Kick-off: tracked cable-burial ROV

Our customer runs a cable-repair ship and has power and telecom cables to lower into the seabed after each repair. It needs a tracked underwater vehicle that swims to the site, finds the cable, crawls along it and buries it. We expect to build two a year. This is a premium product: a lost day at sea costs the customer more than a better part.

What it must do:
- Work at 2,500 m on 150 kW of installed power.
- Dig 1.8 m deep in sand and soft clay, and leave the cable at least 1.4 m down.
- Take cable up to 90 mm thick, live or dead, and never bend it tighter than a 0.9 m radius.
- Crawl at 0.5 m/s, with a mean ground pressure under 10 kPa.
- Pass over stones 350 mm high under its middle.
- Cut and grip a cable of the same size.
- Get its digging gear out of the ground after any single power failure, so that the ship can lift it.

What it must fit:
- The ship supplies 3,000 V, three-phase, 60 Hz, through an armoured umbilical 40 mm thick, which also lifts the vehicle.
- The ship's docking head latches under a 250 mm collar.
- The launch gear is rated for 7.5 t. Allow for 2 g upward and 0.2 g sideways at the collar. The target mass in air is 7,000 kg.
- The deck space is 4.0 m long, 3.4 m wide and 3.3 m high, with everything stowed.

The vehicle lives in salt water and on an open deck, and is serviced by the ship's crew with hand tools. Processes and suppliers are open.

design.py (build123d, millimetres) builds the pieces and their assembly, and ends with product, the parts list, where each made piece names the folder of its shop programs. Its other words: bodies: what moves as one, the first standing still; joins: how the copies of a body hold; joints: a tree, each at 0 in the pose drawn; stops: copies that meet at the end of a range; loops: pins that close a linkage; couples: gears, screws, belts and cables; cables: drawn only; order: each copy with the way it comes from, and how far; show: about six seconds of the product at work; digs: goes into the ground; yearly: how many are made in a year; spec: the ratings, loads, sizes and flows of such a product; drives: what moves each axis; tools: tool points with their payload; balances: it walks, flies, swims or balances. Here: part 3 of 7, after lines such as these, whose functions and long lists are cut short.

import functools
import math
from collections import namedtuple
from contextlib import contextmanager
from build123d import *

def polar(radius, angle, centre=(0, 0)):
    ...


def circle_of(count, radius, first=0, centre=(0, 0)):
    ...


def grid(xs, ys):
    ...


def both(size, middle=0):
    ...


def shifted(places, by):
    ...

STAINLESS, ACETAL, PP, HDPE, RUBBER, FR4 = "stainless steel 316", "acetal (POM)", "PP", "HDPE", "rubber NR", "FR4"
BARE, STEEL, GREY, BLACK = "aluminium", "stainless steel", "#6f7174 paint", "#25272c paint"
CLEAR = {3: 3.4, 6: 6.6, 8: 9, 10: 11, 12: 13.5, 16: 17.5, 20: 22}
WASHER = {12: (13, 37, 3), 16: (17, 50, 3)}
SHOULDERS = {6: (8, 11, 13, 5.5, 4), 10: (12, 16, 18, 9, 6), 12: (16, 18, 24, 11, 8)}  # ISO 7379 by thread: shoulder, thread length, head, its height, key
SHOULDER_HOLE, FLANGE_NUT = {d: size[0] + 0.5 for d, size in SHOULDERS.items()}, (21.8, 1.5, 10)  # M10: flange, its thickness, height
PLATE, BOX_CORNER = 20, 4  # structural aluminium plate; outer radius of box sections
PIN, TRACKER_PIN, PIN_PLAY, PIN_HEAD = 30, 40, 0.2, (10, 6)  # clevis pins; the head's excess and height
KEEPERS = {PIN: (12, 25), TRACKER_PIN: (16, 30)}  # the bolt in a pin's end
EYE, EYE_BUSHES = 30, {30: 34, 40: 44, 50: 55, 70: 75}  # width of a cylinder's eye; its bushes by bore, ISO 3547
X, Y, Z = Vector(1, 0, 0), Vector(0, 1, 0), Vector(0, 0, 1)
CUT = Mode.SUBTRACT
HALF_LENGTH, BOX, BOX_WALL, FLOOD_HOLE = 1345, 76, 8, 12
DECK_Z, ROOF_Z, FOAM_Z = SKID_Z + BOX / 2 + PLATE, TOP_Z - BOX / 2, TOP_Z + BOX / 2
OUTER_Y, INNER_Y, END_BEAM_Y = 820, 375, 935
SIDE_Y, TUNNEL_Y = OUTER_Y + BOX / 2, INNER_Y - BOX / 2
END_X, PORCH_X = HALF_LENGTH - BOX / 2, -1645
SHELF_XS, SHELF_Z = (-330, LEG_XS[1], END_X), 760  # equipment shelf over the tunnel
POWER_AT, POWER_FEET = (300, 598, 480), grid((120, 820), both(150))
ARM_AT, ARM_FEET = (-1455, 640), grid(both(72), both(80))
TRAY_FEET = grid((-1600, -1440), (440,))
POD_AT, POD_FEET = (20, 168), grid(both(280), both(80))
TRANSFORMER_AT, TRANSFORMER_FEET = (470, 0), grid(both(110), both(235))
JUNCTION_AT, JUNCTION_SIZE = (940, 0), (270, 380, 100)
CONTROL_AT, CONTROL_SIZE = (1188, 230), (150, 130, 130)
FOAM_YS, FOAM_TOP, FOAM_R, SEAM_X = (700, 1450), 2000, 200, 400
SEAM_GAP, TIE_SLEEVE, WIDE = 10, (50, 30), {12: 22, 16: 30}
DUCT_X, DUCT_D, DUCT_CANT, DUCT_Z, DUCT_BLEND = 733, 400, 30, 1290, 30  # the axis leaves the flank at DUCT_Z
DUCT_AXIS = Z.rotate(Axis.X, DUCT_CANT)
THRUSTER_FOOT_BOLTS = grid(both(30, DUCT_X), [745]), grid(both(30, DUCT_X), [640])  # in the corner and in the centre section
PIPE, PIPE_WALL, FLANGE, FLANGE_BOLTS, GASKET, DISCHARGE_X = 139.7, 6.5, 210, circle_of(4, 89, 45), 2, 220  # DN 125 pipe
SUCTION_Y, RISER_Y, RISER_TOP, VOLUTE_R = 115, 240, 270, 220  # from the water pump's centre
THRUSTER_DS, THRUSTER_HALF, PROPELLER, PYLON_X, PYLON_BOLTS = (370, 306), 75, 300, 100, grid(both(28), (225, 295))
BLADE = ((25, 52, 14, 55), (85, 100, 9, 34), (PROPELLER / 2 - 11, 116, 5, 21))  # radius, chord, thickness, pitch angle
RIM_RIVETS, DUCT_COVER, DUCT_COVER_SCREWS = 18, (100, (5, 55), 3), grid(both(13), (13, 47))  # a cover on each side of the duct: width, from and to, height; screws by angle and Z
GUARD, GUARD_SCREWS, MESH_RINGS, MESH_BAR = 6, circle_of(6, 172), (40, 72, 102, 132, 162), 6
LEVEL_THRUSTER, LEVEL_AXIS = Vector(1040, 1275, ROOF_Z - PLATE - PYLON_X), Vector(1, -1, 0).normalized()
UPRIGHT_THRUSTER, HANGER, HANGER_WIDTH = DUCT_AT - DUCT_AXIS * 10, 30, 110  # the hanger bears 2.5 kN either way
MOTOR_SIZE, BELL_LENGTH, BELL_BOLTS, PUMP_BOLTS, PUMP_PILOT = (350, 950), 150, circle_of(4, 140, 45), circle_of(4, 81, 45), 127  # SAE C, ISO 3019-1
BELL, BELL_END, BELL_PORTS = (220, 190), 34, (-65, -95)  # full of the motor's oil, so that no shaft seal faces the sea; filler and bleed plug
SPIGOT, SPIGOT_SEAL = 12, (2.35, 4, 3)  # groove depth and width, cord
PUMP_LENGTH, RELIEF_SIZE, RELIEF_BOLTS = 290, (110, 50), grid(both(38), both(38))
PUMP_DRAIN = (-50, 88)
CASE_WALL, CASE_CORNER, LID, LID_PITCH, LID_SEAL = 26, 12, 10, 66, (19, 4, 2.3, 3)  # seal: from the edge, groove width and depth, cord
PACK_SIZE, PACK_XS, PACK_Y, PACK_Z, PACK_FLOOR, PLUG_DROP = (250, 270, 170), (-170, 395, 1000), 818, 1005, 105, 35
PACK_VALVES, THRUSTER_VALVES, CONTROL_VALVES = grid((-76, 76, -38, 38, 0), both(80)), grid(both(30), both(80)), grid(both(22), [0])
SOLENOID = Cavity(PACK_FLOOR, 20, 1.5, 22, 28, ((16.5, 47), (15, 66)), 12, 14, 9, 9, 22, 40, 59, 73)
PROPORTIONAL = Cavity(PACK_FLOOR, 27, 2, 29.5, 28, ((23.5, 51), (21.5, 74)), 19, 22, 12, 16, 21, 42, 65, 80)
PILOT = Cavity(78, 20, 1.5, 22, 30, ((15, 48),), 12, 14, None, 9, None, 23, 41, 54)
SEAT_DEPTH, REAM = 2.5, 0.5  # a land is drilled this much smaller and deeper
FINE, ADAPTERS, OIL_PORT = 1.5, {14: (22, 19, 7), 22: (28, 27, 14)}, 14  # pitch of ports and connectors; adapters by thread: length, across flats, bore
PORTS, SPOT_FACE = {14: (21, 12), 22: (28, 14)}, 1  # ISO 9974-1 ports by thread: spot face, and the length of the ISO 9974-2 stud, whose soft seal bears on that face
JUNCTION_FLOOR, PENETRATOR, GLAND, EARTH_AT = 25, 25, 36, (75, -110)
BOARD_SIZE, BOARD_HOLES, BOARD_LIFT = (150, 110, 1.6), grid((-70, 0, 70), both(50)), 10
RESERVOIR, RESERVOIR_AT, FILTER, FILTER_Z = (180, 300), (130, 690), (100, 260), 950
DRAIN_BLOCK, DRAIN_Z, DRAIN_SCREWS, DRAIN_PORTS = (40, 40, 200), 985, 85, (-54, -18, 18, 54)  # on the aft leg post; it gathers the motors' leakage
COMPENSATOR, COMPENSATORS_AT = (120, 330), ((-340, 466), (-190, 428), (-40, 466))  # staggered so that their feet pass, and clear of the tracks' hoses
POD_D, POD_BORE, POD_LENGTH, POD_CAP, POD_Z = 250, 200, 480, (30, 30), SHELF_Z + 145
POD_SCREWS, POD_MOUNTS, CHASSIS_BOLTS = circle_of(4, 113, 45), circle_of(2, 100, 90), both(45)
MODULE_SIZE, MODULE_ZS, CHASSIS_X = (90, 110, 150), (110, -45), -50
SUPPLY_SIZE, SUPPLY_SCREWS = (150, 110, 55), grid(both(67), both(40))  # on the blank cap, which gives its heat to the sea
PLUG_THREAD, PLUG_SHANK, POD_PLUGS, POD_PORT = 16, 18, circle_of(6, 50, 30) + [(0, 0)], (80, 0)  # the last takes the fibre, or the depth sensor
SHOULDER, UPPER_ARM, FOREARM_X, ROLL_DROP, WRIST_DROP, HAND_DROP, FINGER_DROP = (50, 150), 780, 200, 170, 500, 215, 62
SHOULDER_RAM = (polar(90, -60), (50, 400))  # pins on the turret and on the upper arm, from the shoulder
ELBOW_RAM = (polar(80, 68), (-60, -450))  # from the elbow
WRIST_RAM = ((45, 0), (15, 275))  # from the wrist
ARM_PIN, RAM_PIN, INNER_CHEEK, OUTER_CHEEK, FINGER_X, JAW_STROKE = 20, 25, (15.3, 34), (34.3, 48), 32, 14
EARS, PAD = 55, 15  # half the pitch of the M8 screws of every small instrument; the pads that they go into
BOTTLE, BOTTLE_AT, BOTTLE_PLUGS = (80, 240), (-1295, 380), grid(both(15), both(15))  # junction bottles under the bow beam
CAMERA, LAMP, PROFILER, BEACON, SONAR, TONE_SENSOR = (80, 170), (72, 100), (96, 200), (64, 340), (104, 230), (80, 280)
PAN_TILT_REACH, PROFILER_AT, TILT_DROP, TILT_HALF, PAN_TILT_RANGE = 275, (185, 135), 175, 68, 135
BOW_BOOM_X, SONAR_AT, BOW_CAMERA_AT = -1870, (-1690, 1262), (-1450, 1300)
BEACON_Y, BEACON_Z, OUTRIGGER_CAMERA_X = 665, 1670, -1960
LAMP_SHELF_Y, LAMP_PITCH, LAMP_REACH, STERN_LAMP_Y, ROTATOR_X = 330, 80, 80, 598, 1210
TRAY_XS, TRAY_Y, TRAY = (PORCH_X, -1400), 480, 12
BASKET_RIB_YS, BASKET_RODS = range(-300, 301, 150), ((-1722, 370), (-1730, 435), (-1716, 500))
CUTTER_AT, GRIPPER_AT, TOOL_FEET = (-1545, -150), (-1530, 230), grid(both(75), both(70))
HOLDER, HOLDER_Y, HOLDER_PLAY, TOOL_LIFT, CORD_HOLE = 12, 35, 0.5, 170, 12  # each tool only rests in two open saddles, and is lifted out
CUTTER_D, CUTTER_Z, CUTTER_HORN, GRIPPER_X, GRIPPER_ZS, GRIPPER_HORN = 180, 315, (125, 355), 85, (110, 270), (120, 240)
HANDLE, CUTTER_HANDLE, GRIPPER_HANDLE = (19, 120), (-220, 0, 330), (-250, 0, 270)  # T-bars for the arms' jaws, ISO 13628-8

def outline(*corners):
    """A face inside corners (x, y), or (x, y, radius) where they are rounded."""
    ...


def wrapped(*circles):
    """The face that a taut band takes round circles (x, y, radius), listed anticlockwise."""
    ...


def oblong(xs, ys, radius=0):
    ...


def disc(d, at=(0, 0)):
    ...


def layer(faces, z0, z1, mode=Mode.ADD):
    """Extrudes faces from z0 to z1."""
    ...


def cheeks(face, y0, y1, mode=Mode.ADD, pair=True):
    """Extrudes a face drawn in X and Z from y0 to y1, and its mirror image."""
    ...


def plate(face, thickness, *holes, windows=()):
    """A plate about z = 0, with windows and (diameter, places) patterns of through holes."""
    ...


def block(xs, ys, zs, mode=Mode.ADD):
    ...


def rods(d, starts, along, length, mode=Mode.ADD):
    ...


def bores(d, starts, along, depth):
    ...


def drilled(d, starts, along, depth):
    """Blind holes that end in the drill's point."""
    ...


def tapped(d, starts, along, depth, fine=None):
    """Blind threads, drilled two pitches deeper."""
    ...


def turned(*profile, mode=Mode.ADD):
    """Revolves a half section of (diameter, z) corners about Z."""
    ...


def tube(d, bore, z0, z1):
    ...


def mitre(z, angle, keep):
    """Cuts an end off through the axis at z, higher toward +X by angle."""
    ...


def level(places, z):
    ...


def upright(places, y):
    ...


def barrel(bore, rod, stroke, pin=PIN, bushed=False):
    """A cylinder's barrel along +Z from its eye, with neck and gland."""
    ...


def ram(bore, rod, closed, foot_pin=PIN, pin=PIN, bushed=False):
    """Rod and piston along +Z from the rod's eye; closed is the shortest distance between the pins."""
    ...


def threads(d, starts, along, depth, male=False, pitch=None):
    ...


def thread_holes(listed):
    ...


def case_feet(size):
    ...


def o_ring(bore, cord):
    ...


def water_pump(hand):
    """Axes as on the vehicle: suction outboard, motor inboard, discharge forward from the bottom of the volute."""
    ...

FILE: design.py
def make_port_water_pump():
    with BuildPart() as pump:
        water_pump(-1)
    return pump.part


def make_starboard_water_pump():
    with BuildPart() as pump:
        water_pump(1)
    return pump.part


def make_impeller():
    with BuildPart() as impeller:
        turned((0, -224.9), (45, -224.9), (45, -44.9), (300, -44.9), (300, -34), (60, -34), (40, 0), (0, 0))
        layer([Rot(0, 0, 60 * k) * outline((55, -4), (145, -34), (147, -26), (57, 4)) for k in range(6)], -34, 25)
    return impeller.part


RISER_RUNS = (RISER_Y - SUCTION_Y - GASKET - PLATE, RISER_TOP)


def elbow_pipe(length):
    tube(PIPE, PIPE - 2 * PIPE_WALL, 0, length + PIPE)
    mitre(length, 45, Keep.BOTTOM)


def make_suction_stub():
    with BuildPart() as pipe:
        elbow_pipe(RISER_RUNS[0])
    return pipe.part


def make_suction_riser():
    with BuildPart() as pipe:
        elbow_pipe(RISER_RUNS[1])
    return pipe.part


def make_intake_screen():
    with BuildPart() as screen:
        turned((PIPE, -40), (PIPE + 8, -40), (PIPE + 8, 0), (200, 0), (200, 230), (0, 230), (0, 227), (194, 227), (194, 3), (PIPE - 10, 3), (PIPE - 10, 0), (PIPE, 0))
        layer([Rot(0, 0, 12 * k) * oblong((90, 105), both(4)) for k in range(30)], 20, 210, CUT)
    return screen.part


# ---- Thrusters

THRUSTER_NAME = "hydraulic ducted thruster 300 mm, 35 cm3 piston motor, 207 bar"
PYLON_THREADS = threads(10, [(PYLON_X, y, z) for y, z in PYLON_BOLTS], -X, 24)
GUARD_THREADS = [t for way in (1, -1) for t in threads(6, level(GUARD_SCREWS, way * THRUSTER_HALF), Z * -way, 16)]


def make_thruster_duct():
    with BuildPart() as duct:
        (d, bore), half = THRUSTER_DS, THRUSTER_HALF
        turned((bore + 14, -half), (d, -half), (d, 8 - half), (d - 10, 12 - half), (d - 10, half - 12), (d, half - 8), (d, half), (bore + 20, half), (bore, half - 40, 60), (bore, 30 - half, 60))
        layer([Rot(0, 0, 120 * k) * oblong((40, bore / 2 + 15), both(5)) for k in range(3)], 38, half - 4)
        layer([Rot(0, 0, 60 * k) * oblong((d / 2 - 8, d / 2 - 1), both(5)) for k in range(6)], 8 - half, half - 8)
        (wide, zs, proud), skin = DUCT_COVER, d / 2 - 5
        layer(list(((disc(2 * (skin + proud)) - disc(2 * skin - 2)) & oblong(both(wide / 2), both(d))).faces()), *zs)
        for (angle, z), side in grid(DUCT_COVER_SCREWS, (90, -90)):
            rods(8, [(*polar(skin, side + angle), z)], Vector(polar(1, side + angle)), proud + 3)
        for x, y in circle_of(RIM_RIVETS, 1, 10):
            rods(7, [((d / 2 - 1) * x, (d / 2 - 1) * y, z) for z in both(half - 4)], Vector(x, y), 4)
        rods(126, [(0, 0, 38)], Z, half - 42)
        bores(110, [(0, 0, 0)], Z, half)
        thread_holes(GUARD_THREADS)
    return duct.part


def make_thruster_motor():
    with BuildPart() as motor:
        turned((30.1, 30), (96, 30), (110, 37), (110, 180), (124, 180), (124, 200), (104, 200), (104, 350), (84, 370), (0, 370), (0, 170), (30.1, 170))
        block((30, PYLON_X), both(45), (205, 315))
        block((-100, -30), both(36), (250, 345))  # port block: A, B and drain
        for way in (1, -1):
            block(both(34), sorted((way * 30, way * 60)), (225, 335))
            rods(14, [(x, way * 60, z) for x, z in grid(both(20), (243, 317))], Y * way, 6)
        thread_holes(PYLON_THREADS)
    return motor.part


def make_propeller():
    with BuildPart() as propeller:
        turned((0, -68), (50, -68, 12), (88, -40, 20), (88, 29.9), (30, 29.9), (30, 169.9), (0, 169.9))
        for k in range(4):
            loft([Rot(0, 0, 90 * k) * Plane((r, 0, -8), Y.rotate(Axis.X, pitch), X) * oblong(both(chord / 2), both(thick / 2), thick / 2 - 0.5) for r, chord, thick, pitch in BLADE])
    return propeller.part


def guard_mesh(first):
    """Openings between six spokes and the rings from the first on."""
    openings = []
    for k, (r0, r1) in enumerate(zip(MESH_RINGS, MESH_RINGS[1:])):
        count = 6 * (1, 2, 2, 3)[k]
        for n in range(count * (k >= first)):
            bars = [MESH_BAR * (3 if (n + end) % (count // 6) == 0 else 1) / 2 for end in (0, 1)]
            ring = ((r0 + MESH_BAR / 2, 0), (r1 - MESH_BAR / 2, 0), (r1 - MESH_BAR / 2, 1), (r0 + MESH_BAR / 2, 1))
            openings.append(outline(*(polar(r, 360 * (n + end) / count + (-1) ** end * math.degrees(bars[end] / r)) for r, end in ring)))
    return openings


def make_thruster_guard():
    with BuildPart() as guard:
        plate(disc(THRUSTER_DS[0]), GUARD, (SHOULDER_HOLE[6], GUARD_SCREWS), windows=guard_mesh(0))
    return guard.part


def make_motor_side_guard():
    with BuildPart() as guard:
        plate(disc(THRUSTER_DS[0]), GUARD, (SHOULDER_HOLE[6], GUARD_SCREWS), windows=[*guard_mesh(3), disc(2 * MESH_RINGS[3] - MESH_BAR * 2)])
    return guard.part


def pylon_bolts():
    across = Z.cross(LEVEL_AXIS)
    return [tuple(LEVEL_THRUSTER + across * y + LEVEL_AXIS * z)[:2] for y, z in PYLON_BOLTS]


def make_thruster_plate():
    with BuildPart() as mount:
        inside, post = OUTER_Y - BOX / 2, END_X - BOX / 2 - 8
        plate(outline((1140, inside), (post, inside), (post, SIDE_Y + 8, 5), (HALF_LENGTH, SIDE_Y + 8), (HALF_LENGTH, 1030, 30), (1210, 1172, 20), (1140, 1102, 20)), PLATE, (CLEAR[10], pylon_bolts()))
    return mount.part


HANGER_MITRE = (90 - DUCT_CANT) / 2
HANGER_KNEE = Vector(DUCT_X, UPRIGHT_THRUSTER.Y - (FOAM_TOP + HANGER / 2 - UPRIGHT_THRUSTER.Z) * math.tan(math.radians(DUCT_CANT)) - (PYLON_X + HANGER / 2) / math.cos(math.radians(DUCT_CANT)), FOAM_TOP + HANGER / 2)
HANGER_BOLTS = [*THRUSTER_FOOT_BOLTS[0], *THRUSTER_FOOT_BOLTS[1]]


def hanger_bar(hole, places):
    """Along +Z up to the knee at the origin, X toward the outside of the bend."""
    block(both(HANGER / 2), both(HANGER_WIDTH / 2), (round(min(z for _, z in places) - 25), HANGER))
    mitre(0, HANGER_MITRE, Keep.BOTTOM)
    bores(hole, [(-HANGER, y, z) for y, z in places], X, 2 * HANGER)


def make_hanger_foot():
    with BuildPart() as foot:
        hanger_bar(WIDE[12], [(x - DUCT_X, y - HANGER_KNEE.Y) for x, y in HANGER_BOLTS])
    return foot.part


def make_hanger_leg():
    with BuildPart() as leg:
        hanger_bar(CLEAR[10], [(y, z - (HANGER_KNEE - UPRIGHT_THRUSTER).dot(DUCT_AXIS)) for y, z in PYLON_BOLTS])
    return leg.part


# ---- Power units

MOTOR_NAME, OIL_PUMP_NAME = "oil-filled induction motor 75 kW, 3,000 V, 60 Hz, 1,800 rpm", "pressure-compensated axial piston pump 110 cm3, 207 bar, SAE C"
MOTOR_THREADS = threads(16, level(BELL_BOLTS, 0), Z, 30)


def seal_groove(d, z):
    depth, width, _ = SPIGOT_SEAL
    (z0, z1), floor = both(width / 2, z), d - 2 * depth
    turned((floor, z0), (d, z0), (d, z1), (floor, z1), mode=CUT)


def make_motor_seal():
    with BuildPart() as ring:
        o_ring(BELL[1] - 2 * SPIGOT_SEAL[0], SPIGOT_SEAL[2])
    return ring.part


def make_pump_seal():
    with BuildPart() as ring:
        o_ring(PUMP_PILOT - 2 * SPIGOT_SEAL[0], SPIGOT_SEAL[2])
    return ring.part


def make_power_motor():
    with BuildPart() as motor:
        (d, length), floor = MOTOR_SIZE, DECK_Z - POWER_AT[2]
        turned((55.1, 0), (d, 0), (d, 40), (d - 24, 40), (d - 24, length - 60), (d, length - 60), (d, length - 20), (d - 80, length), (0, length), (0, length - 40), (55.1, length - 40),
               (55.1, length - 200), (172, length - 200), (172, 160), (55.1, 160))
        for z in {z for z, _ in POWER_FEET}:
            block((floor, floor + PLATE), both(175), both(35, z))
            block((floor, -120), both(105), both(35, z))
        block((140, 205), both(60), (length - 190, length - 70))  # terminal box
        tube(BELL[1] - 0.1, BELL[1] - 24, -SPIGOT, 0)
        seal_groove(BELL[1], -SPIGOT / 2)
        bores(CLEAR[16], [(floor, y, z) for z, y in POWER_FEET], X, PLATE)
        thread_holes(MOTOR_THREADS)
    return motor.part


def make_power_rotor():
    with BuildPart() as rotor:
        length = MOTOR_SIZE[1]
        turned((0, -65), (55, -65), (55, 160.1), (170, 160.1), (170, length - 200.1), (55, length - 200.1), (55, length - 45), (0, length - 45))
        block((22, 31.5), both(7.98), (-60, -12))  # key DIN 6885 16 x 10
    return rotor.part


COUPLING_THREAD = threads(8, [(-50, 0, -30)], X, 22.5)


def make_pump_coupling():
    with BuildPart() as coupling:
        turned((55, -8), (100, -8), (100, -55), (120, -55), (120, -85), (100, -85), (100, -125), (32, -125), (32, -75), (55, -75))
        block((0, 31.8), both(8), (-75, -8), CUT)
        block((0, 19.3), both(5), (-125, -75), CUT)
        bores(8, [(-50, 0, -30)], X, 30)
    return coupling.part


def make_bell_housing():
    with BuildPart() as bell:
        (d, bore), pilot, wall = BELL, PUMP_PILOT + 0.1, BELL_END - BELL_LENGTH
        turned((bore + 2, 0), (320, 0), (320, -20), (d, -20), (d, -BELL_LENGTH), (pilot + 2, -BELL_LENGTH), (pilot, 1 - BELL_LENGTH), (pilot, wall), (bore, wall), (bore, -1))
        bores(CLEAR[16], level(BELL_BOLTS, 0), -Z, 20)
        tapped(12, level(PUMP_BOLTS, -BELL_LENGTH), Z, 25)
        bores(OIL_PORT, [(0, 0, z) for z in BELL_PORTS], X, d)
    return bell.part


RELIEF_THREADS = threads(10, level(RELIEF_BOLTS, -PUMP_LENGTH), Z, 24)


def make_relief_valve():
    """On the pump's outlet, ahead of the filter."""
    with BuildPart() as valve:
        wide, thick = RELIEF_SIZE
        block(both(wide / 2), both(wide / 2), (-thick, 0))
        rods(36, [(-wide / 2, 0, -thick / 2)], -X, 55)
        bores(CLEAR[10], level(RELIEF_BOLTS, 0), -Z, thick)
    return valve.part


def make_oil_pump():
    with BuildPart() as pump:
        turned((32.1, SPIGOT), (PUMP_PILOT, SPIGOT), (PUMP_PILOT, 0), (196, 0), (196, -18), (130, -18), (130, -70), (190, -90), (190, -PUMP_LENGTH), (0, -PUMP_LENGTH), (0, -220), (32.1, -220), (32.1, -200.1), (110.2, -200.1), (110.2, -109.9), (32.1, -109.9))
        block((60, 130), both(45), (-280, -140))  # stroke control
        rods(26, [(PUMP_DRAIN[1] - 30, 0, PUMP_DRAIN[0])], X, 30)  # case drain, at the top so that the case stays full
        bores(CLEAR[12], level(PUMP_BOLTS, 0), -Z, 18)
        seal_groove(PUMP_PILOT, SPIGOT / 2)
        thread_holes(RELIEF_THREADS)
    return pump.part


def make_oil_pump_shaft():
    with BuildPart() as shaft:
        rods(32, [(0, 0, -219.9)], Z, 219.9 + BELL_LENGTH - 80)
        rods(110, [(0, 0, -200)], Z, 90)  # cylinder barrel
        block((11, 19), both(4.98), (BELL_LENGTH - 122, BELL_LENGTH - 84))  # key DIN 6885 10 x 8
    return shaft.part


# ---- Oil-filled cases

def lid_screws(size):
    """Round the rim, at most LID_PITCH apart."""
    xs, ys = ([(side - 18) * (k / count - 0.5) for k in range(count + 1)] for side in size[:2] for count in [math.ceil((side - 18) / LID_PITCH)])
    return grid(xs, (ys[0], ys[-1])) + grid((xs[0], xs[-1]), ys[1:-1])


def seal_track(size, width):
    return [oblong(both(size[0] / 2 - LID_SEAL[0] + way * width / 2), both(size[1] / 2 - LID_SEAL[0] + way * width / 2), 18 + way * width / 2) for way in (1, -1)]


def oil_ports(size):
    """In the end walls: one takes the compensator's oil, the other passes it on or bleeds the air."""
    return [(Vector(way * size[0] / 2, 0, size[2] - PLUG_DROP), X * way) for way in (1, -1)]


def case(size, floor, plugs, thread=PLUG_THREAD):
    """Milled from the solid: back on z = 0, pocket, seal groove, and threads for lid, feet, oil and the connectors on its -Y side."""
    w, h, d = size
    block(both(w / 2), both(h / 2), (0, d))
    layer(oblong(both(w / 2 - CASE_WALL), both(h / 2 - CASE_WALL), CASE_CORNER), floor, d, CUT)
    outer, inner = seal_track(size, LID_SEAL[1])
    layer((outer - inner).face(), d - LID_SEAL[2], d, CUT)
    tapped(6, level(lid_screws(size), d), -Z, 13)
    tapped(10, level(case_feet(size), 0), Z, 18)
    bores(thread, [(x, -h / 2, d - PLUG_DROP) for x in plugs], Y, CASE_WALL)
    for mouth, out in oil_ports(size):
        bores(OIL_PORT, [mouth], -out, CASE_WALL)


def outward(y):
    return math.copysign(1, y)


def a_ports(cavity, valves):
    return [(x, y - outward(y) * (cavity.aside + cavity.port / 2 + 10)) for x, y in valves if cavity.a]


def cross_mouths(size, cavity, valves):
    return [(Vector(x, outward(y) * size[1] / 2, cavity.floor - cavity.a), Y * outward(y)) for x, y in valves if cavity.a]


def gallery_mouths(size, cavity, valves, feed=1):
    """The pressure galleries' mouths in the feed end, then the tank galleries' in the other."""
    rows = sorted({y for _, y in valves})
    return [(Vector(way * feed * size[0] / 2, y + way * outward(y) * cavity.aside, cavity.floor - depth), X * way * feed) for way, depth in ((1, cavity.pressure), (-1, cavity.tank)) for y in rows]


def oil_port(d, mouths, along):
    """ISO 9974-1: a spot face, and a millimetre more thread than the stud is long."""
    face, stud = PORTS[d]
    bores(face, mouths, along, SPOT_FACE)
    tapped(d, mouths, along, SPOT_FACE + stud + 1, FINE)


def valve_cavities(size, cavity, valves):
    """The galleries cut into each cavity from the side. B runs straight on to the back; A reaches it by a plugged cross drilling."""
    mouths = level(valves, cavity.floor)
    bores(cavity.seat, mouths, -Z, SEAT_DEPTH)
    bores(cavity.thread, mouths, -Z, 14)
    drilled(cavity.thread - cavity.pitch, mouths, -Z, cavity.mouth)
    for d, depth in cavity.lands:
        drilled(d - REAM, mouths, -Z, depth)
        bores(d, mouths, -Z, depth - REAM)
    oil_port(cavity.port, level(valves + a_ports(cavity, valves), 0), Z)
    bores(cavity.nose, level(valves, 0), Z, cavity.floor)
    for mouth, out in gallery_mouths(size, cavity, valves):
        bores(cavity.port - FINE, [mouth], -out, size[0])
        oil_port(cavity.port, [mouth], -out)
        oil_port(cavity.port, [mouth - out * size[0]], out)
    for (mouth, out), (x, y) in zip(cross_mouths(size, cavity, valves), a_ports(cavity, valves)):
        oil_port(cavity.port, [mouth], -out)
        drilled(cavity.bore + 1, [mouth], -out, abs(mouth.Y - y) + cavity.bore / 2 + 2)
        bores(cavity.bore, [(x, y, 0)], Z, mouth.Z)


def lid(size):
    plate(oblong(both(size[0] / 2), both(size[1] / 2), 4), LID, (CLEAR[6], lid_screws(size)))


def lid_seal(size):
    path = Pos(0, 0, size[2] - LID_SEAL[2] / 2) * seal_track(size, 0)[0].outer_wire()
    sweep(Plane(path.position_at(0), z_dir=path.tangent_at(0)) * disc(LID_SEAL[3]), path)


PACK_PLUGS, SENSOR_X, CONTROL_PLUGS, JUNCTION_PLUGS = both(40), 0, [0], range(-75, 76, 50)
ANODISED = "#55504e anodised"


def make_valve_pack():
    with BuildPart() as pack:
        case(PACK_SIZE, PACK_FLOOR, (*PACK_PLUGS, SENSOR_X))
        valve_cavities(PACK_SIZE, SOLENOID, PACK_VALVES)
        tapped(3, level(BOARD_HOLES, PACK_FLOOR), -Z, 10)
    return pack.part


def make_thruster_pack():
    with BuildPart() as pack:
        case(PACK_SIZE, PACK_FLOOR, PACK_PLUGS)
        valve_cavities(PACK_SIZE, PROPORTIONAL, THRUSTER_VALVES)
        tapped(3, level(BOARD_HOLES, PACK_FLOOR), -Z, 10)
    return pack.part


def make_valve_pack_lid():
    with BuildPart() as cover:
        lid(PACK_SIZE)
    return cover.part


def make_valve_pack_seal():
    with BuildPart() as seal:
        lid_seal(PACK_SIZE)
    return seal.part


def make_pump_control():
    with BuildPart() as pack:
        case(CONTROL_SIZE, PILOT.floor, CONTROL_PLUGS)
        valve_cavities(CONTROL_SIZE, PILOT, CONTROL_VALVES)
    return pack.part


def make_pump_control_lid():
    with BuildPart() as cover:
        lid(CONTROL_SIZE)
    return cover.part


def make_pump_control_seal():
    with BuildPart() as seal:
        lid_seal(CONTROL_SIZE)
    return seal.part


TERMINAL_SCREWS = grid([0], both(130))


def make_termination_box():
    with BuildPart() as box:
        case(JUNCTION_SIZE, JUNCTION_FLOOR, JUNCTION_PLUGS, PENETRATOR)
        tapped(6, level([*TERMINAL_SCREWS, EARTH_AT], JUNCTION_FLOOR), -Z, 13)
    return box.part


def make_termination_box_lid():
    with BuildPart() as cover:
        lid(JUNCTION_SIZE)
        bores(GLAND, [(0, 0, -LID)], Z, 2 * LID)
    return cover.part


def make_gland():
    with BuildPart() as gland:
        with BuildSketch():
            RegularPolygon(23, 6, major_radius=False)
        extrude(amount=22)
        turned((0, -LID), (GLAND, -LID), (GLAND, 0), (42, 0), (42, 28), (36, 34), (0, 34))
        bores(26.5, [(0, 0, -LID)], Z, 34 + LID)
    return gland.part


def make_earth_lug():
    with BuildPart() as lug:
        layer(wrapped((0, 0, 6), (0, 14, 3)), 0, 1.5)
        block(both(3), (12, 22), (0, 5))
        bores(6.4, [(0, 0, 0)], Z, 1.5)
    return lug.part


def make_termination_box_seal():
    with BuildPart() as seal:
        lid_seal(JUNCTION_SIZE)
    return seal.part


def make_terminal_block():
    with BuildPart() as terminals:
        block(both(40), both(145), (0, 10))
        layer([oblong(both(34), both(9, y)) for y in range(-104, 105, 26)], 10, 34)
        bores(CLEAR[6], level(TERMINAL_SCREWS, 0), Z, 10)
    return terminals.part


def cartridge(cavity, coil, across=30):
    """Stepped like its cavity; its seal rings and side ports are left off."""
    steps, top = [], -11
    for d, depth in (*cavity.lands, (cavity.nose, cavity.tip + 2)):
        steps += [(d - 0.1, top), (d - 0.1, top := 2 - depth)]
    turned((0, coil), (across, coil), (across, 0), (cavity.thread, 0), (cavity.thread, -11), *steps, (0, -cavity.tip))


def cartridge_thread(cavity):
    return threads(cavity.thread, [(0, 0, 0)], -Z, 11, True, cavity.pitch)


def port_thread(d, length=9):
    return threads(d, [(0, 0, 0)], -Z, length, True, FINE)


def make_solenoid_valve():
    with BuildPart() as valve:
        cartridge(SOLENOID, 50)
    return valve.part


def make_metering_valve():
    with BuildPart() as valve:
        cartridge(SOLENOID, 56)
    return valve.part


def make_proportional_valve():
    with BuildPart() as valve:
        cartridge(PROPORTIONAL, 56, 38)
    return valve.part


def make_pilot_valve():
    with BuildPart() as valve:
        cartridge(PILOT, 50)
    return valve.part


def make_cavity_plug():
    with BuildPart() as plug:
        cartridge(SOLENOID, 6)
    return plug.part


def hose_adapter(d, throat=None, stud=None):
    """The collar under the hexagon holds the soft seal."""
    (length, flats, bore), stud = ADAPTERS[d], stud or PORTS[d][1]
    with BuildSketch(Plane.XY.offset(2)) as hexagon:
        RegularPolygon(flats / 2, 6, major_radius=False)
    extrude(hexagon.sketch, 6)
    turned((0, -stud), (d, -stud), (d, 0), (d + 4.8, 0), (d + 4.8, 2), (d, 2), (d, length - 3), (bore + 2, length), (0, length))
    bores(throat or bore, [(0, 0, -stud)], Z, length + stud)


def blanking_plug(d):
    stud = PORTS[d][1]
    turned((0, -stud), (d, -stud), (d, 0), (d + 5, 0), (d + 5, 5), (0, 5))
    with BuildSketch(Plane.XY.offset(5)) as socket:
        RegularPolygon(3 if d < 20 else 5, 6, major_radius=False)
    extrude(socket.sketch, -8, mode=CUT)


def port_plug(d):
    rods(d, [(0, 0, 0)], -Z, 9)
    with BuildSketch() as socket:
        RegularPolygon(3.5, 6, major_radius=False)
    extrude(socket.sketch, -5, mode=CUT)


def make_hose_adapter():
    with BuildPart() as adapter:
        hose_adapter(14)
    return adapter.part


def make_flow_regulator():
    with BuildPart() as adapter:
        hose_adapter(14, 3)
    return adapter.part


def make_hose_nipple():
    with BuildPart() as nipple:
        hose_adapter(14, stud=9)
    return nipple.part


def make_large_hose_adapter():
    with BuildPart() as adapter:
        hose_adapter(22)
    return adapter.part


def make_port_plug():
    with BuildPart() as plug:
        port_plug(14)
    return plug.part


def make_blanking_plug():
    with BuildPart() as plug:
        blanking_plug(14)
    return plug.part


def make_large_port_plug():
    with BuildPart() as plug:
        blanking_plug(22)
    return plug.part


def connector(thread, across):
    turned((0, -PLUG_SHANK), (thread, -PLUG_SHANK), (thread, 0), (across, 0), (across, 30), (across - 8, 40), (0, 40))


def make_connector():
    with BuildPart() as plug:
        connector(PLUG_THREAD, 26)
    return plug.part


def make_penetrator():
    with BuildPart() as plug:
        connector(PENETRATOR, 38)
    return plug.part


def make_fibre_penetrator():
    with BuildPart() as plug:
        connector(PLUG_THREAD, 24)
    return plug.part


def make_depth_sensor():
    with BuildPart() as sensor:
        connector(PLUG_THREAD, 28)
        bores(4, [(0, 0, 40)], -Z, 10)
    return sensor.part


def make_driver_board():
    with BuildPart() as board:
        layer(oblong(both(BOARD_SIZE[0] / 2), both(BOARD_SIZE[1] / 2)), 0, BOARD_SIZE[2])
        bores(3.2, level(BOARD_HOLES, 0), Z, BOARD_SIZE[2])
    return board.part


def make_board_spacer():
    with BuildPart() as spacer:
        tube(6.5, 3.2, 0, BOARD_LIFT)
    return spacer.part


def make_pack_hanger():
    with BuildPart() as hanger:
        w, h, _ = PACK_SIZE
        plate(oblong(both(w / 2 + 5), (-h / 2 - 5, ROOF_Z - PACK_Z), 4), PLATE, (CLEAR[10], case_feet(PACK_SIZE)), windows=[oblong(both(91), both(99), 5)])
    return hanger.part


def make_reservoir_hanger():
    with BuildPart() as hanger:
        z = RESERVOIR_AT[1]
        plate(oblong(both(125), (z + 10, ROOF_Z), 4), PLATE, (8, grid(both(ears(RESERVOIR)), [z + 40]) + grid(both(ears(FILTER)), [FILTER_Z])),
              windows=[oblong(both(100), (FILTER_Z + 70, ROOF_Z - 25), 20)])
    return hanger.part


def ears(size):
    """Half the pitch of the two fixing screws of a can of that diameter."""
    return max(size[0] / 2 + 15, EARS)


def stand_off(size):
    return size[0] / 2 + 10


def can(size, *nose, foot=0):
    """A housing along Z with two band clamps, on a foot toward -X; nose gives the (diameter, z) corners past its +Z end."""
    d, length = size
    end = length / 2
    turned((0, -end), (d - 10, -end), (d, 5 - end), (d, end), *((across, end + z) for across, z in nose), (0, end + (nose[-1][1] if nose else 0)))
    layer(disc(d + 4), foot - 34, foot - 22)
    layer(disc(d + 4), foot + 22, foot + 34)
    block((-stand_off(size), 8 - stand_off(size)), both(ears(size) + 12), both(16, foot))
    block((-stand_off(size), -d / 4), both(d / 4), both(34, foot))
    bores(CLEAR[8], [(-stand_off(size), y, foot) for y in both(ears(size))], X, 8)


def make_reservoir():
    with BuildPart() as reservoir:
        can(RESERVOIR, (RESERVOIR[0] + 12, 0), (RESERVOIR[0] + 12, 12), foot=40)
    return reservoir.part


def make_drain_manifold():
    """Along Z, with its back on x = 0: four inlets to each side, and the outlet below."""
    with BuildPart() as manifold:
        deep, wide, long = DRAIN_BLOCK
        block((0, deep), both(wide / 2), both(long / 2))
        rods(14, [(deep / 2, -wide / 2 - 15, z) for z in DRAIN_PORTS], Y, wide + 30)
        rods(22, [(deep / 2, 0, -long / 2)], -Z, 20)
        bores(CLEAR[8], [(0, 0, z) for z in both(DRAIN_SCREWS)], X, deep)
    return manifold.part


def make_oil_filter():
    with BuildPart() as element:
        can(FILTER, (FILTER[0] + 16, 0), (FILTER[0] + 16, 30))
    return element.part


def make_compensator():
    with BuildPart() as compensator:
        can(COMPENSATOR, (40, 0), (40, 20), foot=-40)
    return compensator.part


def make_transformer():
    with BuildPart() as transformer:
        block(both(135), both(260), (0, 15))
        layer(oblong(both(125), both(205), 30), 15, 270)
        layer(oblong(both(135), both(215), 36), 250, 280)
        bores(CLEAR[12], level(TRANSFORMER_FEET, 0), Z, 15)
    return transformer.part


# ---- Electronics pods

def make_pod_tube():
    with BuildPart() as housing:
        end = POD_LENGTH / 2
        half = [(POD_BORE - 4, end - 35), (POD_BORE, end - 35), (POD_BORE, end - 3), (POD_BORE + 2, end), (POD_D, end)]
        turned(*half, *((d, -z) for d, z in reversed(half)))
        for way in (1, -1):
            tapped(6, level(POD_SCREWS, way * end), Z * -way, 14)
    return housing.part


def pod_cap():
    """Flange above z = 0, spigot with its O-ring groove below."""
    (thick, spigot), d = POD_CAP, POD_BORE - 0.15
    turned((0, -spigot), (d - 2, -spigot), (d, 1 - spigot), (d, -13), (POD_BORE - 6.4, -13), (POD_BORE - 6.4, -8), (d, -8), (d, 0), (POD_D, 0), (POD_D, thick - 1), (POD_D - 2, thick), (0, thick))
    bores(CLEAR[6], level(POD_SCREWS, 0), Z, thick)
    tapped(10, level(POD_MOUNTS, thick), -Z, 18)


def make_pod_plug_cap():
    with BuildPart() as cap:
        pod_cap()
        bores(PLUG_THREAD, level([*POD_PLUGS, POD_PORT], -POD_CAP[1]), Z, sum(POD_CAP))
        tapped(6, [(CHASSIS_X - 20, y, -POD_CAP[1]) for y in CHASSIS_BOLTS], Z, 14)
    return cap.part


def make_pod_blank_cap():
    with BuildPart() as cap:
        pod_cap()
        tapped(6, level(SUPPLY_SCREWS, -POD_CAP[1]), Z, 14)
    return cap.part


def make_pod_seal():
    with BuildPart() as ring:
        o_ring(POD_BORE - 6.4, 4)
    return ring.part


CHASSIS, CHASSIS_LEGS, CHASSIS_WIDTH = 4, (355, 30), 112
CHASSIS_ORIGIN = POD_LENGTH / 2 - POD_CAP[1]
MODULE_SCREWS = [(y, z) for y, z in zip(both(40), both(MODULE_SIZE[2] / 2 - 15))]


def make_pod_chassis():
    """The outer faces meet at the origin: the tray runs toward -X, the flange down."""
    with BuildPart() as chassis:
        tray, flange = CHASSIS_LEGS
        cheeks(outline((-tray, 0), (0, 0, CHASSIS + 5), (0, -flange), (-CHASSIS, -flange), (-CHASSIS, -CHASSIS, 5), (-tray, -CHASSIS)), *both(CHASSIS_WIDTH / 2), pair=False)
        bores(CLEAR[6], [(0, y, -20) for y in CHASSIS_BOLTS], -X, CHASSIS)
        bores(CLEAR[6], [(middle + z - CHASSIS_ORIGIN, way * y, 0) for middle in MODULE_ZS for y, z in MODULE_SCREWS for way in (1, -1)], -Z, CHASSIS)
        bores(CLEAR[6], [(PLATE / 2 - tray, y, 0) for y in CHASSIS_BOLTS], -Z, CHASSIS)
    return chassis.part


def make_chassis_ring():
    """Carries the tray's far end in the tube."""
    with BuildPart() as ring:
        floor = CHASSIS_X - CHASSIS
        plate((disc(POD_BORE - 4.5) & oblong((-95, 60), both(POD_BORE))).face(), PLATE, windows=[oblong((floor, POD_BORE), both(CHASSIS_WIDTH / 2 + 3), 2)])
        tapped(6, [(floor, y, 0) for y in CHASSIS_BOLTS], -X, 14)
    return ring.part


MODULE_THREADS = threads(6, [(0, way * y, z) for y, z in MODULE_SCREWS for way in (1, -1)], X, 12)


def module():
    high, wide, long = MODULE_SIZE
    block((0, 14), both(wide / 2), both(long / 2))
    thread_holes(MODULE_THREADS)
    for x in range(24, high + 1, 22):
        block((x, x + 2), both(wide / 2 - 6), both(long / 2 - 6))
    rods(7, [(14, y, z) for y, z in grid(both(wide / 2 - 12), both(long / 2 - 32))], X, high - 14)


def make_card_stack():
    with BuildPart() as stack:
        module()
    return stack.part


def make_power_supply():
    with BuildPart() as supply:
        long, wide, high = SUPPLY_SIZE
        block(both(long / 2), both(wide / 2), (0, CHASSIS))
        block(both(long / 2 - 16), both(wide / 2), (0, high))
        bores(CLEAR[6], level(SUPPLY_SCREWS, 0), Z, CHASSIS)
    return supply.part


def make_gyro():
    with BuildPart() as gyro:
        block((0, 14), both(MODULE_SIZE[1] / 2), both(MODULE_SIZE[2] / 2))
        rods(100, [(14, 0, 0)], X, MODULE_SIZE[0] - 14)
        thread_holes(MODULE_THREADS)
    return gyro.part


def make_pod_stand():
    with BuildPart() as stand:
        low = SHELF_Z - POD_Z
        plate(outline((low, -118), (30, -118, 15), (30, -87), (-87, -87, 6), (-87, 87, 6), (30, 87), (30, 118, 15), (low, 118)), PLATE, (CLEAR[10], POD_MOUNTS))
        tapped(10, [(low, y, 0) for y in {y for _, y in POD_FEET}], X, 23)
    return stand.part


# ---- Seven-function arms

ARM_NAME = "seven-function manipulator with its hydraulic cylinders and rotary actuators, 207 bar, 1.8 m reach, 65 kg lift"
ARM_FINISH = "#8d8f92 paint"
ELBOW_CRANK = (-ELBOW_RAM[0][0], ELBOW_RAM[0][1])


def axles(places, half, d=ARM_PIN):
    rods(d, upright(places, -half), Y, 2 * half)


def make_arm_base():
    with BuildPart() as base:
        plate(oblong(both(90), both(98), 12), PLATE, (CLEAR[12], ARM_FEET))
        turned((0, 0), (140, 0), (140, 35), (0, 35))
        bores(100.1, [(0, 0, -2)], Z, 40)
    return base.part


def make_arm_turret():
    with BuildPart() as turret:
        pin = tuple(a + b for a, b in zip(SHOULDER, SHOULDER_RAM[0]))
        turned((0, 8.1), (100, 8.1), (100, 45.1), (120, 45.1), (120, 56), (0, 56))
        cheeks(wrapped((-35, 58, 10), (*pin, 22), (*SHOULDER, 42)), *INNER_CHEEK)
        axles([pin], INNER_CHEEK[1], RAM_PIN - 0.1)
        bores(ARM_PIN + 0.1, upright([SHOULDER], -50), Y, 100)
    return turret.part

def make_upper_arm():
    with BuildPart() as arm:
        anchor = (ELBOW_RAM[1][0], UPPER_ARM + ELBOW_RAM[1][1])
        cheeks(wrapped((0, 0, 48), (*SHOULDER_RAM[1], 28), (0, UPPER_ARM, 50), (*anchor, 26)), *OUTER_CHEEK)
        axles([(0, 0), (0, UPPER_ARM)], OUTER_CHEEK[1] + 4)
        axles([SHOULDER_RAM[1], anchor], OUTER_CHEEK[1], RAM_PIN - 0.1)
        for at in (SHOULDER_RAM[1], anchor):
            cheeks(disc(36, at), EYE / 2 + 0.3, OUTER_CHEEK[0])
        block((36, 48), both(OUTER_CHEEK[1]), (450, UPPER_ARM - 120))
        block((-48, -38), both(OUTER_CHEEK[1]), (110, 280))
        cheeks(disc(44, (0, UPPER_ARM)), OUTER_CHEEK[1], OUTER_CHEEK[1] + 5)
        for z in range(120, UPPER_ARM - 90, 75):
            cheeks(outline((-26, z, 5), (26, z + 22, 5), (26, z + 66, 5), (-26, z + 44, 5)), OUTER_CHEEK[1] - 6, OUTER_CHEEK[1], CUT)
    return arm.part


def make_arm_elbow():
    with BuildPart() as elbow:
        cheeks(wrapped((0, 0, 42), (FOREARM_X - 50, -30, 45), (*ELBOW_CRANK, 24)), *INNER_CHEEK)
        for d, z0, z1 in ((140, -ROLL_DROP, 30), (150, -ROLL_DROP, 14 - ROLL_DROP), (150, -60, -46), (100, 30, 45)):
            rods(d, [(FOREARM_X, 0, z0)], Z, z1 - z0)
        axles([ELBOW_CRANK], INNER_CHEEK[1], RAM_PIN - 0.1)
        bores(ARM_PIN + 0.1, [(0, -50, 0)], Y, 100)
        bores(70.1, [(FOREARM_X, 0, -ROLL_DROP)], Z, 150)
    return elbow.part


def make_forearm():
    with BuildPart() as arm:
        length, top = WRIST_DROP - ROLL_DROP, -0.1
        turned((0, 149.9), (70, 149.9), (70, top), (130, top), (130, -14), (0, -14))
        cheeks(outline((-48, -length - 48, 47), (48, -length - 48, 47), (48, -14), (-48, -14)), *OUTER_CHEEK)
        block((-48, -38), both(OUTER_CHEEK[1]), (95 - length, -14))
        axles([(0, -length)], OUTER_CHEEK[1] + 4)
        pin = (WRIST_RAM[1][0], WRIST_RAM[1][1] - length)
        axles([pin], OUTER_CHEEK[1], RAM_PIN - 0.1)
        cheeks(disc(36, pin), EYE / 2 + 0.3, OUTER_CHEEK[0])
    return arm.part


def make_arm_wrist():
    with BuildPart() as wrist:
        cheeks(wrapped((-20, -80, 18), (20, -80, 18), (*WRIST_RAM[0], 22), (0, 0, 34)), *INNER_CHEEK)
        turned((50.1, -HAND_DROP), (120, -HAND_DROP), (120, -100), (100, -86), (0, -86), (0, -115), (50.1, -115))
        axles([WRIST_RAM[0]], INNER_CHEEK[1], RAM_PIN - 0.1)
        bores(ARM_PIN + 0.1, [(0, -50, 0)], Y, 100)
    return wrist.part


def make_arm_hand():
    with BuildPart() as hand:
        turned((0, 99.9), (50, 99.9), (50, -0.1), (104, -0.1), (104, -22), (0, -22))
        cheeks(wrapped((-FINGER_X, -FINGER_DROP, 14), (FINGER_X, -FINGER_DROP, 14), (30, -22, 8), (-30, -22, 8)), 19.3, 29)
        axles(grid(both(FINGER_X), [-FINGER_DROP]), 29, 12)
        bores(12.1, [(0, 0, -22)], Z, 40)
        bores(32.1, [(0, 0, 18)], Z, JAW_STROKE + 16)
    return hand.part


def make_jaw_piston():
    with BuildPart() as piston:
        z = JAW_STROKE / 2 - FINGER_DROP
        turned((0, z - 8), (12, z - 8), (12, 18.5 + JAW_STROKE), (32, 18.5 + JAW_STROKE), (32, 33.5 + JAW_STROKE), (0, 33.5 + JAW_STROKE))
        axles([(0, z)], 19, 8)
    return piston.part


FINGER_SLOT = Vector(-FINGER_X, 0, JAW_STROKE / 2)


def make_arm_finger():
    """About its pin; the slot takes the piston's cross pin."""
    with BuildPart() as finger:
        x, _, z = FINGER_SLOT
        cheeks(wrapped((0, 0, 13), (x * 1.1, z * 1.1, 9)), 6.3, 19, pair=False)
        cheeks(outline((-10, -6), (-8, -50, 10), (x + 0.5, -84), (x + 0.5, -108), (16, -60, 20), (12, -3)), 6.3, 19, pair=False)
        cheeks(outline((-8, -50), (x + 0.5, -84), (x + 0.5, -108), (12, -64)), -19, 6.3, pair=False)
        cheeks(wrapped((x * 0.9, z * 0.9, 4.05), (x * 1.1, z * 1.1, 4.05)), 0, 20, CUT, False)
        bores(12.1, [(0, 0, 0)], Y, 20)
    return finger.part


def make_arm_cylinder_barrel():
    with BuildPart() as cylinder:
        barrel(50, 25, 160, RAM_PIN)
    return cylinder.part


def make_shoulder_cylinder_rod():
    with BuildPart() as rod:
        ram(50, 25, math.dist(*SHOULDER_RAM) - 158, RAM_PIN, RAM_PIN)
    return rod.part


def make_elbow_cylinder_rod():
    with BuildPart() as rod:
        ram(50, 25, math.dist(ELBOW_CRANK, ELBOW_RAM[1]) - 158, RAM_PIN, RAM_PIN)
    return rod.part


def make_wrist_cylinder_barrel():
    with BuildPart() as cylinder:
        barrel(40, 20, 84, RAM_PIN)
    return cylinder.part


def make_wrist_cylinder_rod():
    with BuildPart() as rod:
        ram(40, 20, math.dist(*WRIST_RAM) - 42, RAM_PIN, RAM_PIN)
    return rod.part


# ---- Instruments

def hose_clips(d, *zs):
    """Worm-drive clips round a housing, with their screws toward +X."""
    for z in zs:
        layer(disc(d + 3), *both(6, z))
        rods(10, [(d / 2 + 4, -12, z)], Y, 24)


def make_camera():
    with BuildPart() as camera:
        can(CAMERA, (CAMERA[0] + 8, 0), (CAMERA[0] + 8, 22), (CAMERA[0] - 6, 22), (CAMERA[0] - 14, 10))
    return camera.part


def make_boom_camera():
    with BuildPart() as camera:
        block(both(EARS + 12), both(22), (0, 8))
        block(both(30), both(22), (8, 40))
        cheeks(oblong(both(45), (40, 135), 10), -70, 24, pair=False)
        rods(56, [(-45, -20, 90)], -X, 25)
        rods(8, [(x, -70, z) for x, z in grid(both(33), (52, 123))], -Y, 3)
        bores(CLEAR[8], level(grid(both(EARS), [0]), 0), Z, 8)
    return camera.part


def make_lamp():
    with BuildPart() as lamp:
        can(LAMP, (LAMP[0] + 14, 12), (LAMP[0] + 14, 34), (LAMP[0] + 4, 34), (24, 8))
    return lamp.part


def make_profiler():
    with BuildPart() as profiler:
        can(PROFILER, (76, 0), (76, 25), (96, 30), (96, 42), (80, 46), (80, 60), (96, 64), (96, 76), (60, 95), foot=35)
        hose_clips(PROFILER[0], 90)
    return profiler.part


def make_beacon():
    with BuildPart() as beacon:
        can(BEACON, (BEACON[0] + 8, 0), (BEACON[0] + 8, 30), (46, 40), (46, 120), (36, 128))
        hose_clips(BEACON[0], *both(130))
        top = BEACON[1] / 2 + 165  # a wire cage guards the transducer
        rods(5, level(circle_of(4, 33, 45), BEACON[1] / 2 + 20), Z, 145)
        tube(74, 58, top - 3, top + 2)
    return beacon.part


def make_sonar():
    with BuildPart() as sonar:
        can(SONAR, (SONAR[0] + 10, 0), (SONAR[0] + 10, 70), (SONAR[0] - 10, 84))
        hose_clips(SONAR[0], 100)
        for (x, y), z in grid(circle_of(6, 1, 30), (-90, -55, 0, 60)):  # vents in its sleeve
            bores(12, [((SONAR[0] / 2 - 3) * x, (SONAR[0] / 2 - 3) * y, z)], Vector(x, y), 4)
    return sonar.part


def make_tone_sensor():
    with BuildPart() as sensor:
        can(TONE_SENSOR, (50, 10), (50, 30))
    return sensor.part


def make_junction_bottle():
    with BuildPart() as bottle:
        can(BOTTLE)
        for way in (1, -1):
            rods(24, level(BOTTLE_PLUGS, way * BOTTLE[1] / 2), Z * way, 25)
    return bottle.part


PAN_TILT_NAME, ROTATOR_NAME = "oil-filled pan and tilt actuator with worm-geared motors, 24 V 2 A, 50 N m", "oil-filled rotary actuator with worm-geared motor, 24 V 1 A, 50 N m"
TILT_THREADS = [t for way in (1, -1) for t in threads(8, upright(grid(both(EARS), [0]), way * TILT_HALF), Y * -way, 12)]


def hung_flange():
    block(both(EARS + 12), both(22), (-8, 0))
    bores(CLEAR[8], level(grid(both(EARS), [0]), 0), -Z, 8)


def tilt_barrel(z):
    rods(90, [(0, 12.1 - TILT_HALF, z)], Y, 2 * (TILT_HALF - 12.1))
    bores(30.1, [(0, -TILT_HALF, z)], Y, 2 * TILT_HALF)


def tilt_shaft():
    axles([(0, 0)], TILT_HALF, 30)
    cheeks(oblong(both(EARS + 14), both(20), 12), TILT_HALF - 12, TILT_HALF)
    thread_holes(TILT_THREADS)


def make_pan_base():
    with BuildPart() as base:
        hung_flange()
        turned((0, 0), (84, 0), (84, -80), (40.1, -80), (40.1, -20), (0, -20))
    return base.part


def make_pan_head():
    with BuildPart() as head:
        turned((0, -20.1), (40, -20.1), (40, -80.1), (80, -80.1), (80, -TILT_DROP), (0, -TILT_DROP))
        tilt_barrel(-TILT_DROP)
    return head.part


def make_tilt_shaft():
    with BuildPart() as shaft:
        tilt_shaft()
    return shaft.part


ROTATOR_DROP = 130


def make_rotator():
    with BuildPart() as rotator:
        hung_flange()
        rods(70, [(0, 0, 0)], -Z, ROTATOR_DROP)
        tilt_barrel(-ROTATOR_DROP)
    return rotator.part


def make_rotator_shaft():
    with BuildPart() as shaft:
        tilt_shaft()
    return shaft.part


def make_instrument_pad():
    with BuildPart() as pad:
        plate(oblong(both(EARS + 16), both(30), 8), PAD, (8, grid(both(EARS), [0])))
    return pad.part


def make_lamp_shelf():
    with BuildPart() as shelf:
        plate(oblong((0, LAMP_REACH + 45), both(LAMP_PITCH + EARS + 16), 5), PLATE, (8, [(LAMP_REACH, y + ear) for y in both(LAMP_PITCH) for ear in both(EARS)]))
    return shelf.part


def make_rotator_shelf():
    with BuildPart() as shelf:
        plate(oblong((ROTATOR_X - EARS - 20, HALF_LENGTH), both(50), 5), PLATE, (8, grid(both(EARS, ROTATOR_X), [0])))
    return shelf.part


def make_bow_boom():
    with BuildPart() as boom:
        plate(outline((BOW_BOOM_X - 30, -72, 15), (BOW_BOOM_X + 40, -72, 15), (BOW_BOOM_X + 90, -14, 15), (-HALF_LENGTH - 120, -14, 40), (BOX - HALF_LENGTH, -110), (BOX - HALF_LENGTH, 110),
                      (-HALF_LENGTH - 120, 50, 40), (BOW_BOOM_X + 40, 72, 15), (BOW_BOOM_X - 30, 72, 15)), PLATE, (8, grid([BOW_BOOM_X], both(EARS))))
    return boom.part


def make_bow_gusset():
    with BuildPart() as gusset:
        (x, z), (cx, cz) = SONAR_AT, BOW_CAMERA_AT
        plate(outline((BOW_BOOM_X - 20, ROOF_Z), (-HALF_LENGTH, ROOF_Z), (-HALF_LENGTH, cz + 110, 20), (x - 80, z + 20, 40), (BOW_BOOM_X - 20, ROOF_Z + 40, 10)), PLATE,
              (8, grid(both(ears(SONAR), x), [z]) + grid([cx], both(EARS, cz))))
    return gusset.part


def make_beacon_post():
    with BuildPart() as post:
        plate(outline((-30, ROOF_Z), (30, ROOF_Z), (30, BEACON_Z - 90, 20), (72, BEACON_Z - 30, 10), (72, BEACON_Z + 40, 10), (-72, BEACON_Z + 40, 10), (-72, BEACON_Z - 30, 10), (-30, BEACON_Z - 90, 20)), PAD,
              (8, grid(both(EARS), [BEACON_Z])))
    return post.part


# ---- Tool tray, cutter and gripper

def make_tool_tray():
    with BuildPart() as tray:
        plate(oblong(TRAY_XS, both(TRAY_Y), 10), TRAY, (CLEAR[12], [(x, way * y) for x, y in TRAY_FEET for way in (1, -1)]), (10, shifted(TOOL_FEET, CUTTER_AT) + shifted(TOOL_FEET, GRIPPER_AT)))
    return tray.part


def make_basket_rib():
    with BuildPart() as rib:
        x, z = PORCH_X, DECK_Z
        plate(outline((x, z), (x, z + TRAY + 12), (x - 62, z + 70, 60), (x - 72, z + 180, 80), (x - 48, z + 244), (x - 76, z + 250), (x - 104, z + 180, 100), (x - 92, z + 50, 90), (x - 25, z)), 8, (10.1, BASKET_RODS))
    return rib.part


def make_basket_rod():
    with BuildPart() as rod:
        rods(10, [(0, 0, -320)], Z, 640)
    return rod.part


def make_holder_foot():
    with BuildPart() as foot:
        plate(oblong(both(92), both(88), 8), HOLDER, (CLEAR[10], TOOL_FEET))
    return foot.part


def horn_holes(horn):
    return grid(both(horn[0] - 17), [horn[1] - 22])


def saddle(horn, knee, seat):
    """Two horns on a narrow foot; seat gives the corners of the +X half between them, from the top down. A shock cord hooks into the horns."""
    half = [(58, HOLDER), (horn[0], knee, 30), (*horn, 8), *seat]
    plate(outline(*half, *((-x, *rest) for x, *rest in reversed(half))), PLATE, (CORD_HOLE, horn_holes(horn)))


def make_cutter_saddle():
    with BuildPart() as cradle:
        side, floor = CUTTER_D / 2 + HOLDER_PLAY, CUTTER_Z - CUTTER_D / 2
        saddle(CUTTER_HORN, floor, [(side + 8, CUTTER_HORN[1]), (side, CUTTER_HORN[1] - 12), (side, floor, side - 30), (10 + HOLDER_PLAY, floor), (10 + HOLDER_PLAY, floor - 30, 3)])
    return cradle.part


def make_gripper_saddle():
    with BuildPart() as cradle:
        side = GRIPPER_X + HOLDER_PLAY
        saddle(GRIPPER_HORN, GRIPPER_ZS[0] - 30, [(side + 8, GRIPPER_HORN[1]), (side, GRIPPER_HORN[1] - 12), (side, GRIPPER_ZS[0], 15)])
    return cradle.part


def t_handle(root, bar):
    d, length = HANDLE
    stem = Vector(bar) - root
    rods(d - 1, [root], stem, stem.length)
    rods(2 * d, [root], stem, stem.length - 65)
    rods(d, [Vector(bar) - Y * length / 2], Y, length)


def make_cable_cutter():
    with BuildPart() as cutter:
        floor, between = CUTTER_Z - CUTTER_D / 2, HOLDER_Y - PLATE / 2 - HOLDER_PLAY
        rods(CUTTER_D, [(0, -160, CUTTER_Z)], Y, 290)
        rods(CUTTER_D + 16, [(0, y, CUTTER_Z) for y in (-170, 110)], Y, 24)
        block(both(70), (134, 270), both(75, CUTTER_Z))
        block((-80, 20), (150, 254), both(85, CUTTER_Z), CUT)
        block(both(24), both(HOLDER_Y + PLATE), (floor, floor + 20))  # pad, fin and key, which locate it in its saddles
        block(both(10), both(HOLDER_Y + PLATE), (floor - 24, floor))
        block(both(24), both(between), (floor - 20, floor))
        t_handle((0, 0, CUTTER_Z), CUTTER_HANDLE)
    return cutter.part


def make_cable_gripper():
    with BuildPart() as gripper:
        low, high = GRIPPER_ZS
        cheeks(outline((-GRIPPER_X, low, 20), (GRIPPER_X, low, 20), (GRIPPER_X, high, 30), (-GRIPPER_X, high, 30)), *both(52), pair=False)
        block(both(GRIPPER_X + 12), both(HOLDER_Y - PLATE / 2 - HOLDER_PLAY), (high - 65, high - 35))  # keys, which lie between its saddles
        cheeks(outline((-55, 100), (55, 100), (0, 200, 10)), *both(26), CUT, False)
        rods(110, [(0, 0, 270)], Z, 150)
        cheeks(disc(90, (0, 445)) - disc(46, (0, 445)), *both(12), pair=False)
        t_handle((0, 0, GRIPPER_HANDLE[2]), GRIPPER_HANDLE)
    return gripper.part


# ---- Laying out: each copy is put once, in the order of assembly

PLACES, BODIES, STANDARD = {}, {"frame": []}, {}
ORDER, JOINS, JOINTS, LOOPS, STOPS, COUPLES, DRIVES, TOOLS, CABLES = ([] for _ in range(9))
BENCH, CARRIER = [ORDER], ["frame"]
NORMS = {"Bolt": "ISO4017", "Screw": "ISO4762", "Button screw": "ISO7380", "Set screw": "ISO4026", "Nut": "ISO4032", "Stud": "ROD", "Washer": "large washer ISO 7093",
         "Thin nut": "ISO4035", "Flange nut": "flange nut ISO 4161", "Flange bolt": "flange bolt EN 1665", "Shoulder screw": "shoulder screw ISO 7379"}


class Frame:
    """An origin and three axes; the port side's frames are mirror images of the starboard side's."""

    def __init__(self, origin=(0, 0, 0), x=X, y=Y, z=Z):
        self.origin, self.axes = Vector(origin), (x, y, z)

    def way(self, v):
        return sum((axis * size for axis, size in zip(self.axes, Vector(v))), Vector())

    def point(self, p):
        return self.origin + self.way(p)

    def spin(self, v):
        """An axis of rotation, so that mirrored joints turn alike."""
        return self.way(v) * self.axes[0].cross(self.axes[1]).dot(self.axes[2])

    def moved(self, p, about=Axis.Y, angle=0):
        return Frame(self.point(p), *(self.way(axis.rotate(about, angle)) for axis in (X, Y, Z)))

    def axial(self, p=(0, 0, 0), z=Z, x=None):
        """The place of a piece that is symmetric about its own XZ plane."""
        return Plane(self.point(p), self.way(Plane((0, 0, 0), z_dir=z).x_dir if x is None else x), self.way(z)).location

    def flat(self, p=(0, 0, 0), x=X, y=Y):
        """The place of a plate, which is turned over for the other side."""
        return Plane(self.point(p), self.way(x), self.way(x).cross(self.way(y))).location


WORLD = Frame()
SIDES = {"port": Frame(y=-Y), "starboard": WORLD}


def copies(piece, shape):
    return [Compound(shape.wrapped.Moved(place.wrapped)) for place in PLACES[piece]]


def note(piece, place, body=None):
    PLACES.setdefault(piece, []).append(place)
    name = f"{piece}-{len(PLACES[piece])}"
    BODIES.setdefault(body or CARRIER[-1], []).append(name)
    return name


def step(names, come, travel):
    """come: a direction, several straight moves outward, or a word for what is formed in place."""
    how = {} if come is None else {"in_place": come} if isinstance(come, str) else {"path": come} if isinstance(come, list) else {"from": come, "travel": travel}
    BENCH[-1].append({"put": names, **how})


def put(piece, place, come=None, travel=300, **joins):
    """One copy in one step; joins name the copies that it is welded, pressed or glued to."""
    name = note(piece, place)
    step([name], come, travel)
    JOINS.extend([name, other, kind] for kind, others in joins.items() for other in ([others] if isinstance(others, str) else others))
    return name


def unit(parts, come, travel=300):
    """The (piece, place, body) parts of one bought unit."""
    names = [note(*part) for part in parts]
    step(names, come, travel)
    return names


def own_thread(kind, d, length=0):
    if kind == "Shoulder screw":
        return threads(d, [(0, 0, -length)], -Z, SHOULDERS[d][1], True)
    return {"Flange bolt": threads(d, [(0, 0, 0)], -Z, length, True), "Flange nut": threads(d, [(0, 0, 0)], Z, FLANGE_NUT[2])}.get(kind)


def fasten(piece, frame, points, out, travel=None, singly=False, aside=None):
    """Standard parts such as "Bolt M12x40", seated at points and brought in against out."""
    kind, size = piece.rsplit(" ", 1)
    thread = own_thread(kind, *map(int, size[1:].split("x")))
    STANDARD[piece] = {"bought": f"{NORMS[kind]} {size}", "finish": STEEL, "material": STAINLESS, **({"threads": thread} if thread else {})}
    names = [note(piece, frame.axial(p, out)) for p in points]
    travel = travel or int(size.partition("x")[2] or 30) + (21 if kind == "Shoulder screw" else 3)
    for some in [[name] for name in names] if singly else [names]:
        step(some, [frame.way(out * travel), frame.way(aside)] if aside else frame.way(out), travel)
    return names


def pinned(piece, frame, head, out, grip, room=None, pin=PIN):
    """A clevis pin, its washer and its keeper bolt."""
    name = put(piece, frame.axial(head, out), frame.way(out), grip + 3)
    end, (thread, length) = Vector(head) - out * (grip + 0.5), KEEPERS[pin]
    fasten(f"Washer M{thread}", frame, [end], -out, room or 5)
    fasten(f"Bolt M{thread}x{length}", frame, [end - out * WASHER[thread][2]], -out, room)
    return name


@contextmanager
def body(name):
    CARRIER.append(name)
    yield name
    CARRIER.pop()


@contextmanager
def group(name, come, travel=300):
    """What is built on the bench and then fitted as one."""
    BENCH.append([])
    yield
    steps = BENCH.pop()
    BENCH[-1].append({"group": name, "steps": steps})
    step(["@" + name], come, travel)


def joint(name, kind, on, moves, frame, at, axis, span=None, **words):
    way = frame.spin(axis) if kind == "hinge" else frame.way(axis)
    JOINTS.append({"name": name, "type": kind, "on": on, "moves": moves, "at": frame.point(at), "axis": way, **({"range": list(span)} if span else {}), **words})


def drive(name, by, rated, peak, speed, brake=True):
    # the brake of a hydraulic drive is its lock valves, and that of an electric one its worm
    DRIVES.append({"joint": name, "by": list(by), "rated": rated, "peak": peak, "speed": speed, "brake": brake})
